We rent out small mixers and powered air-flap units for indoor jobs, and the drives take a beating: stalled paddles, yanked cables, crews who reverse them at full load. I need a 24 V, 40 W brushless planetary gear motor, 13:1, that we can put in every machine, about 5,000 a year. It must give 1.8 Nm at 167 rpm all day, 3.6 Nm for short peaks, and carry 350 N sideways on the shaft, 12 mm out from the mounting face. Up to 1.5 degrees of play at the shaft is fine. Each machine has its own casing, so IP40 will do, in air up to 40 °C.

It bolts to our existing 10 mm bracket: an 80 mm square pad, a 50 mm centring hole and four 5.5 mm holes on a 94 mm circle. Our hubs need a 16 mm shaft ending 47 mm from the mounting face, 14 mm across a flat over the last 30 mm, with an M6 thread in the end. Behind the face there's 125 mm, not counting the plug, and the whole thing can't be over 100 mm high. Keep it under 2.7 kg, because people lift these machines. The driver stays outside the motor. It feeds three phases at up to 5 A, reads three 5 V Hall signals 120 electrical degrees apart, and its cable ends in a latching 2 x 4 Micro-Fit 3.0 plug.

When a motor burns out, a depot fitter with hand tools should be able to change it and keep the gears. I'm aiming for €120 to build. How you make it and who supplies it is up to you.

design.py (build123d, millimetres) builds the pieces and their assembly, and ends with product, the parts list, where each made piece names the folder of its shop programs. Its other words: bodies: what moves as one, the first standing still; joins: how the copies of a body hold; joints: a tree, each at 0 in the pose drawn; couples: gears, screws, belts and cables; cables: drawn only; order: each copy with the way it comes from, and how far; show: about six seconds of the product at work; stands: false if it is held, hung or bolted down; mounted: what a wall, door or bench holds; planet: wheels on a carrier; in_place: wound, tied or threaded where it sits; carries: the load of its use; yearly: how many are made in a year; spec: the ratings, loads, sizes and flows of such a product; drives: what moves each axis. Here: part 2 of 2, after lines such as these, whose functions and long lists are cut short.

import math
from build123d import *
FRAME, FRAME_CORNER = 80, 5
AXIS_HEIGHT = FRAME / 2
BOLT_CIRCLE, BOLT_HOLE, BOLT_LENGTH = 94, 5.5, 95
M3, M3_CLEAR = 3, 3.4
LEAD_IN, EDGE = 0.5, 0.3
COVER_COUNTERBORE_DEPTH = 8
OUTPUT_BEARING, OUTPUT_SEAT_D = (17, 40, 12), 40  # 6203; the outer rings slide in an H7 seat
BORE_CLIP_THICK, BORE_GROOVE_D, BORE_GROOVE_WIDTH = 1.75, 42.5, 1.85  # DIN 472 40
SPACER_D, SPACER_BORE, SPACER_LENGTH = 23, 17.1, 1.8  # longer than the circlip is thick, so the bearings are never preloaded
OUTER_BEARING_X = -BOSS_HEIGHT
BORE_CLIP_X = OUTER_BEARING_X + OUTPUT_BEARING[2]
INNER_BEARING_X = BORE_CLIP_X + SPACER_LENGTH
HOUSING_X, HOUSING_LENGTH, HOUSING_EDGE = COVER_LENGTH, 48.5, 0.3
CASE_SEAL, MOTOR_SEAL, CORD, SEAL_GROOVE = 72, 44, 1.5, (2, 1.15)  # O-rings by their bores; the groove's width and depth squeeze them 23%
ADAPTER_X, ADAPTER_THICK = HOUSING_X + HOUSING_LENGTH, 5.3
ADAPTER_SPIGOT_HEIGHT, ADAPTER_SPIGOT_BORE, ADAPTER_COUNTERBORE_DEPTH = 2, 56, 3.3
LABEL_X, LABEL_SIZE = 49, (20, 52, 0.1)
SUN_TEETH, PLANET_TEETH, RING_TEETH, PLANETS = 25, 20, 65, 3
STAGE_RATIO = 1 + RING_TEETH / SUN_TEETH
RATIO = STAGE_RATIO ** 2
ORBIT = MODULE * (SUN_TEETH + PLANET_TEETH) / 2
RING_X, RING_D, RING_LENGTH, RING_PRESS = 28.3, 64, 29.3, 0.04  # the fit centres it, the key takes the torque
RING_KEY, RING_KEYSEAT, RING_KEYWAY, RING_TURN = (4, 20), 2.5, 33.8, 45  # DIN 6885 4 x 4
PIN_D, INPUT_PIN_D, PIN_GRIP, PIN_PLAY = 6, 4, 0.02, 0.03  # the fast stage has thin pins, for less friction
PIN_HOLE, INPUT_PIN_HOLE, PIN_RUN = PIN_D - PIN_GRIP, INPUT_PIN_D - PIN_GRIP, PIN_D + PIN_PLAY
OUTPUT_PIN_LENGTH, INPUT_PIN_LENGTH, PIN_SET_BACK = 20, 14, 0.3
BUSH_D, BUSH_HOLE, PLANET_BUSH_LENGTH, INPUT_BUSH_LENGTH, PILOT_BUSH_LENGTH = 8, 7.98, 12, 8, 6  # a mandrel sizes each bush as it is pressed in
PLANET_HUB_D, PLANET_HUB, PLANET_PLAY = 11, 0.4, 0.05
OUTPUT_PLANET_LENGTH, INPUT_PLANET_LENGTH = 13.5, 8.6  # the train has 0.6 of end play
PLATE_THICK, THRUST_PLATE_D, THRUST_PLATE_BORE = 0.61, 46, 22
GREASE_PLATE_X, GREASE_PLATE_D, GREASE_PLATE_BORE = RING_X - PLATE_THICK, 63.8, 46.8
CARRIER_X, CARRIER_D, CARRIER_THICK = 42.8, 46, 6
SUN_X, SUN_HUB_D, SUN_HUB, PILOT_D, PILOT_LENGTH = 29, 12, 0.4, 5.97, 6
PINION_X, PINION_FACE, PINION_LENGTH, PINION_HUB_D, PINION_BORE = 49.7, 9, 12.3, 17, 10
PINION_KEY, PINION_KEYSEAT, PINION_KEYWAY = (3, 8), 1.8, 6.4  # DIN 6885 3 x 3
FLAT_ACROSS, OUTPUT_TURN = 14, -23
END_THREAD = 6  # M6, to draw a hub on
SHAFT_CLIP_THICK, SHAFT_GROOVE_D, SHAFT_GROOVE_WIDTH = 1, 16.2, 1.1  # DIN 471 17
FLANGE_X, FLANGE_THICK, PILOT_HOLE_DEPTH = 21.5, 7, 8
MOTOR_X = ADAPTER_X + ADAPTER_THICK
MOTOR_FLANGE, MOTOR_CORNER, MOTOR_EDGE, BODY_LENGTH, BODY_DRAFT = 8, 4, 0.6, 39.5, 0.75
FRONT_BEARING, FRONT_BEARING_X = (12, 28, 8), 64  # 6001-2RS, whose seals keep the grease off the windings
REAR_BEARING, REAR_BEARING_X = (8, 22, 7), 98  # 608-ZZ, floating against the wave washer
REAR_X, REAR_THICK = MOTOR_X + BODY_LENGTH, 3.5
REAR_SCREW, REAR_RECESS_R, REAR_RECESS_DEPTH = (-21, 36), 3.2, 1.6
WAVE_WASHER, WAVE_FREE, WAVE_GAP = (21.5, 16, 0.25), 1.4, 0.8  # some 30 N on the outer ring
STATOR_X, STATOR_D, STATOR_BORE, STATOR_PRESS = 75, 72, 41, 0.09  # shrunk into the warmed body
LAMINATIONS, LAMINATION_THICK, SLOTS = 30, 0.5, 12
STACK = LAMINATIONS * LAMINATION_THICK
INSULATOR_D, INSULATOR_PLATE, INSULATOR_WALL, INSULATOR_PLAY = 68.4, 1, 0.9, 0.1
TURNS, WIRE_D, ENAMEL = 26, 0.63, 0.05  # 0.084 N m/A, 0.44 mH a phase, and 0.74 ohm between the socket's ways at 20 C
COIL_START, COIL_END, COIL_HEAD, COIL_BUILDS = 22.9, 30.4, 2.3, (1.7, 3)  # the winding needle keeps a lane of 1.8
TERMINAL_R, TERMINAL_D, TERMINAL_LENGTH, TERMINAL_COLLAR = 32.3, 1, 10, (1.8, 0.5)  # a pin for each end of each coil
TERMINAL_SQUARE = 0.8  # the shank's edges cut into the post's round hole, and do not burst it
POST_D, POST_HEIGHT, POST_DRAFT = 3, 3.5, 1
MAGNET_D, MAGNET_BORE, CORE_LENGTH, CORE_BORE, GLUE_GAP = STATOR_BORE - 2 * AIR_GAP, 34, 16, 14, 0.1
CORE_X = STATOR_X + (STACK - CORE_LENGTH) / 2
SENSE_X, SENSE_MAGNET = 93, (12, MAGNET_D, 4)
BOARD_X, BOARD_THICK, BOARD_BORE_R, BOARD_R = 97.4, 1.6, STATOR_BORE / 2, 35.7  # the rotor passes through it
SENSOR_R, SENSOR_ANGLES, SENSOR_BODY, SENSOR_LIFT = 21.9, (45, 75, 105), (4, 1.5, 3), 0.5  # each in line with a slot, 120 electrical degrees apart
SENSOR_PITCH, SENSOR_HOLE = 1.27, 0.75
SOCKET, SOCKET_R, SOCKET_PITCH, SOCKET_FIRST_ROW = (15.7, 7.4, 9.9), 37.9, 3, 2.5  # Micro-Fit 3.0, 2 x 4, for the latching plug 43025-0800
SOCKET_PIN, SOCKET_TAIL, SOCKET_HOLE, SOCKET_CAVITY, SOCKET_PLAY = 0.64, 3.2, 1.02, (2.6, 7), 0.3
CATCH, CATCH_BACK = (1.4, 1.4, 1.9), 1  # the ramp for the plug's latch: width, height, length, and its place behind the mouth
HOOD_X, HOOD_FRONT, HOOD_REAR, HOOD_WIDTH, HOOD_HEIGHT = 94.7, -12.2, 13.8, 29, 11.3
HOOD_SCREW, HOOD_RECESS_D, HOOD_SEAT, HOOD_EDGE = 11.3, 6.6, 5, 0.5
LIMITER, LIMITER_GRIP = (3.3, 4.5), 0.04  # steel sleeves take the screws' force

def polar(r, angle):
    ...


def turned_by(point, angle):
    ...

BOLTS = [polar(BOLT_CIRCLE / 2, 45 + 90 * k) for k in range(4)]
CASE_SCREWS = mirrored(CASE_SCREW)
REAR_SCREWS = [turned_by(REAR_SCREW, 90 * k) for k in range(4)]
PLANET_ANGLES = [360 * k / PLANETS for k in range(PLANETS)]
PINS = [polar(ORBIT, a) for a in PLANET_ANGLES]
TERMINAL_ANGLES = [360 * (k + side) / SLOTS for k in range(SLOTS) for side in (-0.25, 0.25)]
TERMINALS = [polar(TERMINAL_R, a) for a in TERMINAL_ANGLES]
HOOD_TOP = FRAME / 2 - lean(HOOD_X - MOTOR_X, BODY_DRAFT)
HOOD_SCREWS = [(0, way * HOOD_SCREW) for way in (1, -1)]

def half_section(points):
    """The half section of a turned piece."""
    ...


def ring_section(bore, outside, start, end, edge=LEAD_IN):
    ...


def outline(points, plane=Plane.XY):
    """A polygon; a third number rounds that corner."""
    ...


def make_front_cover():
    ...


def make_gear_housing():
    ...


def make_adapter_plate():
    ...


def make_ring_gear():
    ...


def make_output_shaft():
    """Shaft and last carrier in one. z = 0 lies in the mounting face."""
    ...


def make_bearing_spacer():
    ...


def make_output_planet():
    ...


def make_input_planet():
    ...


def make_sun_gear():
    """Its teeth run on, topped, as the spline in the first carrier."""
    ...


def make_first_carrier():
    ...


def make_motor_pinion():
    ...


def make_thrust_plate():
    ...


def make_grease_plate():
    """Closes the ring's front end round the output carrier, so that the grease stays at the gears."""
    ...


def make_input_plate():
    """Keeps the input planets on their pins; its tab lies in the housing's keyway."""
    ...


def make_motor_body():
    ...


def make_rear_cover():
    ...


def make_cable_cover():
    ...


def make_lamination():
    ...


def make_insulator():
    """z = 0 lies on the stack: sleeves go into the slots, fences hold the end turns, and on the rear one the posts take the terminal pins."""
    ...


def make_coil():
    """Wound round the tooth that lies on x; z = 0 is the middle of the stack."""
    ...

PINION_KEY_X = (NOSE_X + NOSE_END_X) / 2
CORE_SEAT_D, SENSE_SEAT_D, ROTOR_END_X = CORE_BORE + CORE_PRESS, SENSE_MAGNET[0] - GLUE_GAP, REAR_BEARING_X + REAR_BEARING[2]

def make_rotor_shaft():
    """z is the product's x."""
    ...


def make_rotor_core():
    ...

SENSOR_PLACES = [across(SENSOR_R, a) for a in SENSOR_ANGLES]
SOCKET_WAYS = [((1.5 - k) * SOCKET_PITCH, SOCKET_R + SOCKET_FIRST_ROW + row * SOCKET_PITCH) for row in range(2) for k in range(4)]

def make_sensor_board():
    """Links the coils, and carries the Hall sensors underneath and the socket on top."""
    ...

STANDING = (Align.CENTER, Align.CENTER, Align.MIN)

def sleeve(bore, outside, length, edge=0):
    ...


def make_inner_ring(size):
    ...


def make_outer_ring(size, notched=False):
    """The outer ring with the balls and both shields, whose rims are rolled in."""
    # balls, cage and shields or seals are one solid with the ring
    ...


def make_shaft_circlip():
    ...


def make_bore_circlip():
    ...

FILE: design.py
def make_wave_washer():
    """Three waves, drawn at their free height."""
    outside, bore, thick = WAVE_WASHER
    rise = (WAVE_FREE - thick) / 2
    with BuildPart() as washer:
        for angle in range(0, 61, 10):
            with BuildSketch(Plane.XZ.rotated((0, 0, angle))):
                with Locations(((outside + bore) / 4, WAVE_GAP / 2 + rise * math.cos(math.radians(3 * angle)))):
                    Rectangle((outside - bore) / 2, thick)
        loft()
        mirror(about=Plane.XZ)
        with PolarLocations(0, 2, 120, 240):
            add(washer.part)
    return washer.part


def make_o_ring(bore):
    with BuildPart() as ring:
        Torus((bore + CORD) / 2, CORD / 2)
    return ring.part


def make_pin(d, length):
    with BuildPart() as pin:
        Cylinder(d / 2, length, align=STANDING)
        chamfer(pin.edges().filter_by(GeomType.CIRCLE), 0.4)
    return pin.part


def make_key(size, length):
    """DIN 6885 A, lying on x = 0 along z."""
    with BuildPart() as key:
        with BuildSketch(Plane.YZ):
            SlotOverall(length, size, rotation=90)
        extrude(amount=size)
    return key.part


def make_cap_screw(d, length, head, key):
    with BuildPart() as screw:
        revolve(half_section([(0, -length), (d / 2, -length, 0.12 * d), (d / 2, 0), (head / 2, 0), (head / 2, d, 0.09 * d), (0, d)]), Axis.Z)
        with BuildSketch(Plane.XY.offset(d)):
            RegularPolygon(key / 2, 6, major_radius=False)
        extrude(amount=-0.55 * d, mode=Mode.SUBTRACT)
    return screw.part


def make_pan_screw(d, length, head, height):
    with BuildPart() as screw:
        revolve(half_section([(0, -length), (d / 2, -length, 0.12 * d), (d / 2, 0), (head / 2, 0), (head / 2, height), (0, height)]), Axis.Z)
        fillet(screw.edges().group_by(Axis.Z)[-1], 0.55 * height)
        with BuildSketch(Plane.XY.offset(height)):
            Rectangle(d, 0.22 * d)
            Rectangle(0.22 * d, d)
        extrude(amount=-0.55 * height, mode=Mode.SUBTRACT)
    return screw.part


NUT, WASHER, SPRING_WASHER = (5, 8, 4), (5.3, 10, 1), (5.1, 9.2, 1.2)  # bore, across, thickness


def make_nut():
    bore, flats, thick = NUT
    with BuildPart() as nut:
        revolve(half_section([(bore / 2, 0), (flats / 2 - 0.1, 0), (flats * 0.6, 0.5), (flats * 0.6, thick - 0.5), (flats / 2 - 0.1, thick), (bore / 2, thick)]), Axis.Z)
        with BuildSketch():
            RegularPolygon(flats / 2, 6, major_radius=False)
        extrude(amount=thick, mode=Mode.INTERSECT)
    return nut.part


def make_spring_washer():
    with BuildPart() as washer:
        revolve(ring_section(*SPRING_WASHER[:2], 0, SPRING_WASHER[2], 0.2), Axis.Z, 352)
    return washer.part


def make_hall_sensor():
    """TO-92S; z = 0 is the board's underside."""
    with BuildPart() as sensor:
        with Locations((0, 0, -SENSOR_LIFT - SENSOR_BODY[2])):
            Box(*SENSOR_BODY, align=STANDING)
        with BuildSketch(Plane.XY.offset(-SENSOR_LIFT)):
            with GridLocations(SENSOR_PITCH, 0, 3, 1):
                Circle(0.25)
        extrude(amount=SENSOR_LIFT + BOARD_THICK + 1)
    return sensor.part


TERMINAL_X = STATOR_X + STACK + INSULATOR_PLATE


def make_terminal_pin():
    """The coil's end is wrapped on under the collar, and the board rests on it."""
    r, collar, seat = TERMINAL_D / 2, TERMINAL_COLLAR[0] / 2, BOARD_X - TERMINAL_X
    with BuildPart() as pin:
        Box(TERMINAL_SQUARE, TERMINAL_SQUARE, POST_HEIGHT, align=STANDING)
        chamfer(pin.edges().group_by(Axis.Z)[0], 0.2)
        revolve(half_section([(0, POST_HEIGHT), (r, POST_HEIGHT), (r, seat - TERMINAL_COLLAR[1]), (collar, seat - TERMINAL_COLLAR[1]), (collar, seat), (r, seat), (r, TERMINAL_LENGTH, EDGE), (0, TERMINAL_LENGTH)]), Axis.Z)
    return pin.part


def make_socket():
    """Eight ways in two rows, one corner keyed, with the ramp that the plug's latch hooks behind. z = 0 is the board's top."""
    width, height, depth = SOCKET
    top, foot = SOCKET_R + height, depth - CATCH_BACK
    with BuildPart() as socket:
        with Locations((0, SOCKET_R + height / 2)):
            Box(*SOCKET, align=STANDING)
        extrude(outline([(top, foot), (top + CATCH[1], foot - CATCH[2] + 0.3), (top + CATCH[1], foot - CATCH[2]), (top, foot - CATCH[2])], Plane.YZ), CATCH[0] / 2, both=True)
        with BuildSketch(Plane.XY.offset(depth)):
            with Locations(*SOCKET_WAYS):
                Rectangle(SOCKET_CAVITY[0], SOCKET_CAVITY[0])
            with Locations((SOCKET_WAYS[0][0], SOCKET_WAYS[0][1] - SOCKET_CAVITY[0] / 2)):
                Rectangle(1, 0.8)
        extrude(amount=-SOCKET_CAVITY[1], mode=Mode.SUBTRACT)
        with BuildSketch(Plane.XY.offset(-SOCKET_TAIL)):
            with Locations(*SOCKET_WAYS):
                Rectangle(SOCKET_PIN, SOCKET_PIN)
        extrude(amount=SOCKET_TAIL + depth - 1.5)
    return socket.part


def make_label():
    with BuildPart() as label:
        with BuildSketch():
            RectangleRounded(*LABEL_SIZE[:2], 2)
        extrude(amount=LABEL_SIZE[2])
    return label.part


# ---------------------------------------------------------------- places
def at(x, point=(0, 0), turn=0):
    """Along the axis at x, z to the rear."""
    return Location(Plane((x, point[0], AXIS_HEIGHT + point[1]), x_dir=(0, *polar(1, turn)), z_dir=(1, 0, 0)))


def facing_front(x, point=(0, 0), turn=0):
    return at(x, point, turn) * Rot(0, 180, 0)


def planet_places(x, carrier_turn):
    """Each planet on its pin, rolled into mesh with the ring."""
    return [at(x, polar(ORBIT, carrier_turn + a), RING_TURN + (carrier_turn + a - RING_TURN) * (1 - RING_TEETH / PLANET_TEETH)) for a in PLANET_ANGLES]


def sun_turn(carrier_turn):
    return RING_TURN + 180 / SUN_TEETH + (carrier_turn - RING_TURN) * STAGE_RATIO


CARRIER_TURN = sun_turn(OUTPUT_TURN)
ROTOR_TURN = sun_turn(CARRIER_TURN)
OUTPUT_PLANET_X = FLANGE_X + FLANGE_THICK + PLANET_PLAY
INPUT_PLANET_X = CARRIER_X + CARRIER_THICK + PLANET_PLAY
OUTPUT_PINS = [turned_by(p, OUTPUT_TURN) for p in PINS]
INPUT_PINS = [turned_by(p, CARRIER_TURN) for p in PINS]
ON_TOP = Location((HOOD_X, 0, AXIS_HEIGHT + HOOD_TOP), (0, BODY_DRAFT, 0))
SEAL_SINK = SEAL_GROOVE[1] / 2
NUT_X = -WASHER[2] - SPRING_WASHER[2]

if __name__ == "__main__":
    inner_ring, outer_ring = make_inner_ring(OUTPUT_BEARING), make_outer_ring(OUTPUT_BEARING, notched=True)
    output_pin, planet_bush = make_pin(PIN_D, OUTPUT_PIN_LENGTH), sleeve(PIN_RUN, BUSH_D, PLANET_BUSH_LENGTH, 0.2)
    input_pin, input_bush = make_pin(INPUT_PIN_D, INPUT_PIN_LENGTH), sleeve(INPUT_PIN_D + PIN_PLAY, BUSH_D, INPUT_BUSH_LENGTH, 0.2)
    output_planet, input_planet = make_output_planet(), make_input_planet()
    lamination, insulator, coil, sensor = make_lamination(), make_insulator(), make_coil(), make_hall_sensor()
    cover_screw, adapter_screw, bolt = make_cap_screw(M3, 10, 5.5, 2.5), make_cap_screw(M3, 8, 5.5, 2.5), make_cap_screw(5, BOLT_LENGTH, 8.5, 4)
    rear_screw, hood_screw, limiter = make_pan_screw(M3, 8, 5.6, 2.4), make_pan_screw(M3, 10, 5.6, 2.4), sleeve(*LIMITER, HOOD_SEAT, 0.1)
    terminal, case_seal = make_terminal_pin(), make_o_ring(CASE_SEAL)
    washer, spring_washer, nut = sleeve(*WASHER), make_spring_washer(), make_nut()
    assembly = Compound(children=[
        at(0) * make_front_cover(),  # Front cover-1
        at(HOUSING_X) * make_gear_housing(),  # Gear housing-1
        at(ADAPTER_X) * make_adapter_plate(),  # Adapter plate-1
        *[at(x) * case_seal for x in (HOUSING_X + SEAL_SINK, ADAPTER_X - SEAL_SINK)],  # Case O-ring
        at(MOTOR_X - SEAL_SINK) * make_o_ring(MOTOR_SEAL),  # Motor O-ring-1
        at(GREASE_PLATE_X) * make_grease_plate(),  # Grease plate-1
        at(RING_X, turn=RING_TURN) * make_ring_gear(),  # Ring gear-1
        at(RING_X + RING_LENGTH / 2, polar(RING_D / 2 - RING_KEYSEAT, RING_TURN), RING_TURN) * make_key(*RING_KEY),  # Ring key-1
        at(RING_X + RING_LENGTH, turn=RING_TURN) * make_input_plate(),  # Input plate-1
        *[at(x) * outer_ring for x in (OUTER_BEARING_X, INNER_BEARING_X)],  # Output bearing outer ring
        *[at(x) * inner_ring for x in (OUTER_BEARING_X, INNER_BEARING_X)],  # Output bearing inner ring
        at(BORE_CLIP_X + (SPACER_LENGTH - BORE_CLIP_THICK) / 2) * make_bore_circlip(),  # Bore circlip-1
        at(BORE_CLIP_X) * make_bearing_spacer(),  # Bearing spacer-1
        at(0, turn=OUTPUT_TURN) * make_output_shaft(),  # Output shaft-1
        at(OUTER_BEARING_X - SHAFT_CLIP_THICK, turn=OUTPUT_TURN) * make_shaft_circlip(),  # Shaft circlip-1
        at(FLANGE_X + FLANGE_THICK - PILOT_BUSH_LENGTH) * sleeve(PIN_RUN, BUSH_D, PILOT_BUSH_LENGTH, 0.2),  # Pilot bush-1
        *[at(FLANGE_X + PIN_SET_BACK, p) * output_pin for p in OUTPUT_PINS],  # Output planet pin
        *[place * output_planet for place in planet_places(OUTPUT_PLANET_X, OUTPUT_TURN)],  # Output planet
        *[at(OUTPUT_PLANET_X + (OUTPUT_PLANET_LENGTH - PLANET_BUSH_LENGTH) / 2, p) * planet_bush for p in OUTPUT_PINS],  # Planet bush
        at(CARRIER_X - PLATE_THICK) * make_thrust_plate(),  # Thrust plate-1
        at(SUN_X, turn=CARRIER_TURN) * make_sun_gear(),  # Sun gear-1
        at(CARRIER_X, turn=CARRIER_TURN) * make_first_carrier(),  # First carrier-1
        *[at(CARRIER_X + PIN_SET_BACK, p) * input_pin for p in INPUT_PINS],  # Input planet pin
        *[place * input_planet for place in planet_places(INPUT_PLANET_X, CARRIER_TURN)],  # Input planet
        *[at(INPUT_PLANET_X + (INPUT_PLANET_LENGTH - INPUT_BUSH_LENGTH) / 2, p) * input_bush for p in INPUT_PINS],  # Input planet bush
        at(PINION_X, turn=ROTOR_TURN) * make_motor_pinion(),  # Motor pinion-1
        at(PINION_KEY_X, polar(PINION_BORE / 2 - PINION_KEYSEAT, ROTOR_TURN), ROTOR_TURN) * make_key(*PINION_KEY),  # Pinion key-1
        at(0, turn=ROTOR_TURN) * make_rotor_shaft(),  # Rotor shaft-1
        at(CORE_X) * make_rotor_core(),  # Rotor core-1
        at(CORE_X) * sleeve(MAGNET_BORE, MAGNET_D, CORE_LENGTH, 0.3),  # Rotor magnet-1
        at(SENSE_X) * sleeve(*SENSE_MAGNET, 0.3),  # Sensing magnet-1
        at(FRONT_BEARING_X) * make_outer_ring(FRONT_BEARING),  # Front bearing outer ring-1
        at(FRONT_BEARING_X) * make_inner_ring(FRONT_BEARING),  # Front bearing inner ring-1
        at(REAR_BEARING_X) * make_outer_ring(REAR_BEARING),  # Rear bearing outer ring-1
        at(REAR_BEARING_X) * make_inner_ring(REAR_BEARING),  # Rear bearing inner ring-1
        at(ROTOR_END_X) * make_wave_washer(),  # Wave washer-1
        at(MOTOR_X) * make_motor_body(),  # Motor body-1
        *[at(STATOR_X + k * LAMINATION_THICK) * lamination for k in range(LAMINATIONS)],  # Stator lamination
        *[place * insulator for place in (facing_front(STATOR_X), at(STATOR_X + STACK))],  # Slot insulator
        *[at(STATOR_X + STACK / 2, turn=360 * k / SLOTS) * coil for k in range(SLOTS)],  # Stator coil
        at(REAR_X) * make_rear_cover(),  # Rear cover-1
        *[at(TERMINAL_X, p) * terminal for p in TERMINALS],  # Terminal pin
        at(BOARD_X) * make_sensor_board(),  # Sensor board-1
        *[at(BOARD_X) * place * sensor for place in SENSOR_PLACES],  # Hall sensor
        at(BOARD_X + BOARD_THICK) * make_socket(),  # Motor socket-1
        *[at(REAR_X + REAR_THICK - REAR_RECESS_DEPTH, p) * rear_screw for p in REAR_SCREWS],  # Rear cover screw
        ON_TOP * make_cable_cover(),  # Cable cover-1
        *[ON_TOP * Pos(*p, 0) * limiter for p in HOOD_SCREWS],  # Cable cover sleeve
        *[ON_TOP * Pos(*p, HOOD_SEAT) * hood_screw for p in HOOD_SCREWS],  # Cable cover screw
        *[facing_front(COVER_COUNTERBORE_DEPTH, p) * cover_screw for p in CASE_SCREWS],  # Front cover screw
        *[at(MOTOR_X - ADAPTER_COUNTERBORE_DEPTH, p) * adapter_screw for p in CASE_SCREWS],  # Adapter screw
        *[at(MOTOR_X + MOTOR_FLANGE, p) * bolt for p in BOLTS],  # Mounting bolt
        *[facing_front(0, p) * washer for p in BOLTS],  # Washer
        *[facing_front(-WASHER[2], p, 180) * spring_washer for p in BOLTS],  # Spring washer
        *[facing_front(NUT_X, p, 30) * nut for p in BOLTS],  # Nut
        Pos(LABEL_X, 0, FRAME) * make_label(),  # Rating label-1
    ])


# ---------------------------------------------------------------- product
def copies(name, count):
    return [f"{name}-{k + 1}" for k in range(count)]


def made(folder, material, finish, **more):
    return {"folder": folder, "material": material, "finish": finish, **more}


def bought(name, material, finish, **more):
    return {"bought": name, "material": material, "finish": finish, **more}


def put(names, way, travel):
    return {"put": [names] if isinstance(names, str) else names, "from": way, "travel": travel}


def hinge(name, on, x, point=(0, 0)):
    return {"name": name, "type": "hinge", "on": on, "moves": name, "at": [x, point[0], AXIS_HEIGHT + point[1]], "axis": [1, 0, 0]}


def spot(x, r, angle):
    y, z = polar(r, angle)
    return [x, y, AXIS_HEIGHT + z]


def coil_end(angle):
    """From a coil's rear head to its terminal pin at that angle; the two turns round the pin are left out."""
    outward = [0, *polar(1, angle)]
    return {"d": WIRE_D + ENAMEL, "finish": "copper", "through": [
        ["frame", spot(TERMINAL_X + COIL_HEAD + 0.2, COIL_START + 2, angle), outward], ["frame", spot(TERMINAL_X + POST_HEIGHT + 0.7, TERMINAL_R - TERMINAL_D / 2, angle), outward]]}


GREY, BLACK, FRONT, REAR, UP, DOWN = "#7c7c7e paint", "#1c1c1c paint", [-1, 0, 0], [1, 0, 0], [0, 0, 1], [0, 0, -1]
STACKED, TERMINAL_PINS = copies("Stator lamination", LAMINATIONS), copies("Terminal pin", len(TERMINALS))
RATED_TORQUE, RATED_RPM = 1.8, 2170
BUSHED = (("Output planet", "Planet bush"), ("Input planet", "Input planet bush"))
PLANET_SPIN = -RING_TEETH / PLANET_TEETH
STAGES = (("output", "output", "carrier", "Sun gear-1"), ("input", "carrier", "rotor", "Motor pinion-1"))


def output_bearing(k):
    return [f"Output bearing outer ring-{k}", f"Output bearing inner ring-{k}"]


product = {
    "name": "Brushless planetary gear motor 24 V 40 W, 13:1",
    "yearly": 5000,
    "pieces": {
        "Front cover": made("front_cover", "aluminium A380", GREY),
        "Gear housing": made("gear_housing", "aluminium 6063-T6", GREY),
        "Adapter plate": made("adapter_plate", "aluminium A380", GREY),
        "Ring gear": made("ring_gear", "alloy steel 42CrMo4", "steel"),
        "Input plate": made("input_plate", "spring steel", "steel"),
        "Grease plate": made("grease_plate", "steel DC01", "steel"),
        "Thrust plate": made("thrust_plate", "spring steel", "steel"),
        "Output shaft": made("output_shaft", "alloy steel 42CrMo4", "steel"),
        "Bearing spacer": made("bearing_spacer", "free-cutting steel 11SMnPb30", "steel"),
        "Output planet": made("output_planet", "case-hardening steel 16MnCr5", "steel"),
        "Sun gear": made("sun_gear", "case-hardening steel 16MnCr5", "steel"),
        "First carrier": made("first_carrier", "alloy steel 42CrMo4", "steel"),
        "Input planet": made("input_planet", "brass C360", "brass"),
        "Motor pinion": made("motor_pinion", "case-hardening steel 16MnCr5", "steel"),
        "Rotor shaft": made("rotor_shaft", "steel C45", "steel"),
        "Rotor core": made("rotor_core", "free-cutting steel 11SMnPb30", "steel"),
        "Motor body": made("motor_body", "aluminium A380", BLACK),
        "Rear cover": made("rear_cover", "aluminium A380", BLACK),
        "Stator lamination": made("lamination", "electrical steel M400-50A", "steel"),
        "Slot insulator": made("insulator", "PA6-GF30 V0", "black plastic"),
        "Sensor board": made("sensor_board", "FR4", "green plastic"),
        "Cable cover": made("cable_cover", "PA6-GF30 V0", "#242424 plastic"),
        "Stator coil": bought(f"enamelled copper wire {WIRE_D} mm, {TURNS} turns", "copper", "copper", grams=4.2),  # trickle-varnished; drawn as one solid
        "Rotor magnet": bought("sintered NdFeB ring magnet 40 x 34 x 16, N30SH, Br 1.1 T, 8 poles skewed 15 degrees", "neodymium", "dark grey paint", grams=42),
        "Sensing magnet": bought("bonded ferrite ring magnet 40 x 12 x 4, 8 poles", "ferrite", "dark grey plastic", grams=16),
        "Hall sensor": bought("Hall latch SS41F, TO-92S, 5 V", "epoxy", "black plastic", grams=0.1),
        "Terminal pin": bought("tinned terminal pin 1 x 10 with collar and square press-in shank, 8 A", "brass C260", "tin", grams=0.08),
        "Motor socket": bought("keyed and latching header Micro-Fit 3.0, 2 x 4 ways, upright, without pegs, 5 A a contact", "PA6", "black plastic", grams=1.5),
        "Case O-ring": {"bought": f"ORING {CASE_SEAL}x{CORD}", "material": "rubber NBR"},
        "Motor O-ring": {"bought": f"ORING {MOTOR_SEAL}x{CORD}", "material": "rubber NBR"},
        "Cable cover sleeve": bought("compression limiter for M3, 3.3 x 4.5 x 5", "steel", "zinc steel"),
        "Output bearing outer ring": {"bought": "BEARING 6203", "finish": "#d8c088 steel"},
        "Output bearing inner ring": {"bought": "BEARING 6203"},
        "Front bearing outer ring": {"bought": "BEARING 6001"},  # the 2RS type, with rubber seals
        "Front bearing inner ring": {"bought": "BEARING 6001"},
        "Rear bearing outer ring": {"bought": "BEARING 608"},
        "Rear bearing inner ring": {"bought": "BEARING 608"},
        "Wave washer": bought(f"wave washer 21.5 x 16 x 0.25, {WAVE_FREE} high, for a 608 bearing", "spring steel", "blackened steel", flexible=True),
        "Bore circlip": bought("circlip DIN 472 40 x 1.75", "spring steel", "blackened steel", flexible=True),
        "Shaft circlip": bought("circlip DIN 471 17 x 1", "spring steel", "blackened steel", flexible=True),
        "Output planet pin": bought("hardened and ground dowel pin ISO 8734 6 x 20", "bearing steel 100Cr6", "steel"),
        "Input planet pin": bought("hardened and ground dowel pin ISO 8734 4 x 14", "bearing steel 100Cr6", "steel"),
        "Planet bush": bought("sintered bronze bush 6 x 8 x 12", "sintered bronze", "bronze"),
        "Input planet bush": bought("sintered bronze bush 4 x 8 x 8", "sintered bronze", "bronze"),
        "Pilot bush": bought("sintered bronze bush 6 x 8 x 6", "sintered bronze", "bronze"),
        "Ring key": bought("parallel key DIN 6885 A 4 x 4 x 20", "steel C45", "steel"),
        "Pinion key": bought("parallel key DIN 6885 A 3 x 3 x 8", "steel C45", "steel"),
        "Front cover screw": {"bought": "ISO4762 M3x10", "finish": "blackened steel"},
        "Adapter screw": {"bought": "ISO4762 M3x8", "finish": "blackened steel"},
        "Rear cover screw": {"bought": "ISO7045 M3x8", "finish": "blackened steel"},
        "Cable cover screw": {"bought": "ISO7045 M3x10", "finish": "blackened steel"},
        "Mounting bolt": {"bought": f"ISO4762 M5x{BOLT_LENGTH}", "finish": "blackened steel"},
        "Washer": {"bought": "ISO7089 M5", "finish": "blackened steel"},
        "Spring washer": bought("spring washer DIN 127 M5", "spring steel", "blackened steel"),  # drawn pressed flat
        "Nut": bought("hexagon nut DIN 934 M5", "steel", "blackened steel", threads=[{"male": False, "d": NUT[0], "pitch": 0.8, "from": [0, 0, 0], "to": [0, 0, NUT[2]]}]),
        "Rating label": bought("self-adhesive polyester label 52 x 20, blank", "PET", "white plastic", grams=0.1),
    },
    "bodies": {
        "frame": ["Gear housing-1"],
        "output": ["Output shaft-1", "Bearing spacer-1", "Shaft circlip-1", "Pilot bush-1", *copies("Output bearing inner ring", 2), *copies("Output planet pin", PLANETS)],
        "carrier": ["First carrier-1", "Sun gear-1", "Thrust plate-1", *copies("Input planet pin", PLANETS)],  # the thrust plate floats on the sun and is dragged round
        "rotor": ["Rotor shaft-1", "Rotor core-1", "Rotor magnet-1", "Sensing magnet-1", "Motor pinion-1", "Pinion key-1", "Front bearing inner ring-1", "Rear bearing inner ring-1"],
        **{f"output planet {k + 1}": [f"Output planet-{k + 1}", f"Planet bush-{k + 1}"] for k in range(PLANETS)},
        **{f"input planet {k + 1}": [f"Input planet-{k + 1}", f"Input planet bush-{k + 1}"] for k in range(PLANETS)},
    },
    # The M3 screws go in with medium threadlocker, the bushes oil-filled, and 15 g of lithium grease half fills the ring; none is drawn
    "joins": [
        ["Ring gear-1", "Gear housing-1", "press"], ["Ring key-1", "Ring gear-1", "press"],
        *[[ring, "Output shaft-1", "press"] for ring in copies("Output bearing inner ring", 2)],
        ["Bore circlip-1", "Front cover-1", "snap"], ["Shaft circlip-1", "Output shaft-1", "snap"],
        *[[name, "Output shaft-1", "press"] for name in ("Pilot bush-1", *copies("Output planet pin", PLANETS))],
        *[[f"{bush}-{k + 1}", f"{gear}-{k + 1}", "press"] for gear, bush in BUSHED for k in range(PLANETS)],
        *[[name, "First carrier-1", "press"] for name in ("Sun gear-1", *copies("Input planet pin", PLANETS))],
        *[[name, "Rotor shaft-1", "press"] for name in ("Rotor core-1", "Motor pinion-1", "Pinion key-1", "Front bearing inner ring-1", "Rear bearing inner ring-1")],
        # Toughened two-part epoxy, cured at 60 C, so that the warm core does not burst the sintered ring
        ["Rotor magnet-1", "Rotor core-1", "glue"], ["Sensing magnet-1", "Rotor shaft-1", "glue"],  # magnetised together after gluing, pole in line with pole
        *[[a, b, "glue"] for a, b in zip(STACKED, STACKED[1:])],  # bonding varnish
        *[[name, "Motor body-1", "press"] for name in STACKED],
        *[[name, "Slot insulator-1", "tie"] for name in copies("Stator coil", SLOTS)],  # each is wound round its tooth over both insulators
        *[[name, "Slot insulator-2", "press"] for name in TERMINAL_PINS],
        *[[name, "Sensor board-1", "solder"] for name in ("Motor socket-1", *copies("Hall sensor", len(SENSOR_ANGLES)), *TERMINAL_PINS)],
        *[[name, "Cable cover-1", "press"] for name in copies("Cable cover sleeve", 2)],
        ["Rating label-1", "Gear housing-1", "glue"],
    ],
    # The carrier is centred by its planets and by its pilot in the output shaft, and has no bearing in the frame
    "joints": [
        hinge("output", "frame", BORE_CLIP_X), hinge("carrier", "frame", SUN_X - PILOT_LENGTH / 2), hinge("rotor", "frame", STATOR_X + STACK / 2),
        *[hinge(f"output planet {k + 1}", "output", OUTPUT_PLANET_X + OUTPUT_PLANET_LENGTH / 2, p) for k, p in enumerate(OUTPUT_PINS)],
        *[hinge(f"input planet {k + 1}", "carrier", INPUT_PLANET_X + INPUT_PLANET_LENGTH / 2, p) for k, p in enumerate(INPUT_PINS)],
    ],
    "couples": [
        couple for stage, carrier, sun_joint, sun in STAGES for couple in (
            *[{"follows": f"{stage} planet {k + 1}", "drive": carrier, "ratio": PLANET_SPIN, "between": [f"{stage.title()} planet-{k + 1}", "Ring gear-1"], "planet": True} for k in range(PLANETS)],
            {"follows": sun_joint, "drive": carrier, "ratio": STAGE_RATIO, "between": [sun, f"{stage.title()} planet-1"], "planet": True})
    ],
    # The rated 2.4 A give 0.2 N m at the rotor; through 12.96:1 the rated torque takes 0.17 at 90% a stage. The driver allows twice the rated current.
    # At 2,170 rpm, 2.4 A and 85 C: 19.1 V back EMF + 2.2 V in copper + 0.9 V in commutation + 0.7 V in driver and cable = 22.9 V. Unloaded, the rotor runs at 2,670 rpm.
    "drives": [{"joint": "output", "by": ["Stator lamination-15", "Rotor magnet-1"], "rated": RATED_TORQUE, "peak": 2 * RATED_TORQUE, "speed": round(RATED_RPM * 6 / RATIO), "brake": False}],
    # Supply: the driver stands outside and plugs into the motor socket; its enable input and its fused, switched 24 V are the stop circuit.
    #   24 V phases U, V, W: 2.4 A rated, 4.8 A peak; socket ways 2 to 4, board tracks of 1.6 mm or more to the coils at 120, 150 and 180 degrees. The board puts four coils in series a phase, in star.
    #   5 V and ground: 30 mA from the driver; socket ways 6 and 7, board tracks to the three Hall sensors.
    #   Hall A, B, C: open collectors with 1 k pull-ups, to the driver's Hall inputs; socket ways 1, 5 and 8.
    # The only wires are the coils' own ends, each soldered on its pin.
    "cables": [coil_end(angle) for angle in TERMINAL_ANGLES],
    "order": [
        {"group": "stator", "steps": [
            {"put": STACKED[:1]}, *[put(name, REAR, 10) for name in STACKED[1:]], put("Slot insulator-1", FRONT, 15), put("Slot insulator-2", REAR, 15),
            put(TERMINAL_PINS, REAR, 10), {"put": copies("Stator coil", SLOTS), "in_place": "wound"}]},
        {"group": "rotor", "steps": [
            {"put": ["Rotor shaft-1"]}, put("Rotor core-1", REAR, 35), put("Rotor magnet-1", REAR, 35), put("Sensing magnet-1", REAR, 15),
            put(["Rear bearing outer ring-1", "Rear bearing inner ring-1"], REAR, 10), put(["Front bearing outer ring-1", "Front bearing inner ring-1"], FRONT, 25),
            put("Pinion key-1", [0, *polar(1, ROTOR_TURN)], 20), put("Motor pinion-1", FRONT, 15)]},
        {"group": "sensors", "steps": [{"put": ["Sensor board-1"]}, put("Motor socket-1", REAR, 10), put(copies("Hall sensor", len(SENSOR_ANGLES)), FRONT, 10)]},
        {"group": "rear end", "steps": [{"put": ["Rear cover-1"]}, put("Wave washer-1", FRONT, 15)]},
        {"group": "cable cover", "steps": [{"put": ["Cable cover-1"]}, put(copies("Cable cover sleeve", 2), DOWN, 10)]},
        # The window clocks the board by its tongue; the pins are soldered from the open rear before the rotor goes in.
        {"group": "motor", "steps": [
            {"put": ["Motor body-1"]}, put("@stator", REAR, 40), put("@sensors", REAR, 15), put("@rotor", REAR, 60), put("@rear end", REAR, 20), put(copies("Rear cover screw", 4), REAR, 15),
            put("@cable cover", UP, 15), put(copies("Cable cover screw", 2), UP, 20)]},
        {"group": "output shaft", "steps": [
            {"put": ["Output shaft-1"]}, put(["Pilot bush-1", *copies("Output planet pin", PLANETS)], REAR, 15), put(output_bearing(2), FRONT, 70), put("Bearing spacer-1", FRONT, 60)]},
        # Both bearings are pressed by their inner rings.
        {"group": "front end", "steps": [
            {"put": ["Front cover-1"]}, put("Bore circlip-1", REAR, 20), put("@output shaft", REAR, 70), put(output_bearing(1), FRONT, 55), put("Shaft circlip-1", FRONT, 45)]},
        {"group": "ring", "steps": [{"put": ["Ring gear-1"]}, put("Ring key-1", [0, *polar(1, RING_TURN)], 10)]},
        *[{"group": f"{gear.lower()} {k + 1}", "steps": [{"put": [f"{gear}-{k + 1}"]}, put(f"{bush}-{k + 1}", REAR, 15)]} for gear, bush in BUSHED for k in range(PLANETS)],
        {"group": "first carrier", "steps": [{"put": ["First carrier-1"]}, put("Sun gear-1", FRONT, 10), put(copies("Input planet pin", PLANETS), REAR, 10),
                                             put("Thrust plate-1", FRONT, 25)]},  # grease holds the plate on the sun
        # Grease holds each O-ring in its groove.
        {"put": ["Gear housing-1"]}, put("Grease plate-1", REAR, 40), put("@ring", REAR, 35), put("Case O-ring-1", FRONT, 10), put("@front end", FRONT, 35), put(copies("Front cover screw", 4), FRONT, 20),
        *[put(f"@output planet {k + 1}", REAR, 35) for k in range(PLANETS)], put("@first carrier", REAR, 40), *[put(f"@input planet {k + 1}", REAR, 15) for k in range(PLANETS)],
        put("Input plate-1", REAR, 10), put("Case O-ring-2", REAR, 10), put("Adapter plate-1", REAR, 10), put(copies("Adapter screw", 4), REAR, 15),
        put("Motor O-ring-1", REAR, 10), put("@motor", REAR, 20), put(copies("Mounting bolt", 4), REAR, 100),
        put(copies("Washer", 4), FRONT, 25), put(copies("Spring washer", 4), FRONT, 25), put(copies("Nut", 4), FRONT, 25), put("Rating label-1", UP, 10),
    ],
    "show": [{"move": {"output": 720}, "seconds": 4, "steady": True}, {"move": {"output": 360}, "seconds": 2, "steady": True}],
    "carries": [{"on": ["Output shaft-1"], "newtons": 350}],
    "stands": False, "mounted": ["Front cover-1"],
    "spec": {
        "grams": 2200,
        "size": [156, FRAME, 91], "volts": 24, "watts": 40, "ip": 40,
        "mates": [["Front cover-1", f"PCD {BOLT_CIRCLE}"], ["Output shaft-1", f"M{END_THREAD}"]],
        "loads": [{"on": "Output shaft-1", "newtons": 350, "way": [0, 0, -1], "at": [-12, 0, AXIS_HEIGHT]}, {"joint": "output", "newton_metres": 2 * RATED_TORQUE}],
    },
}
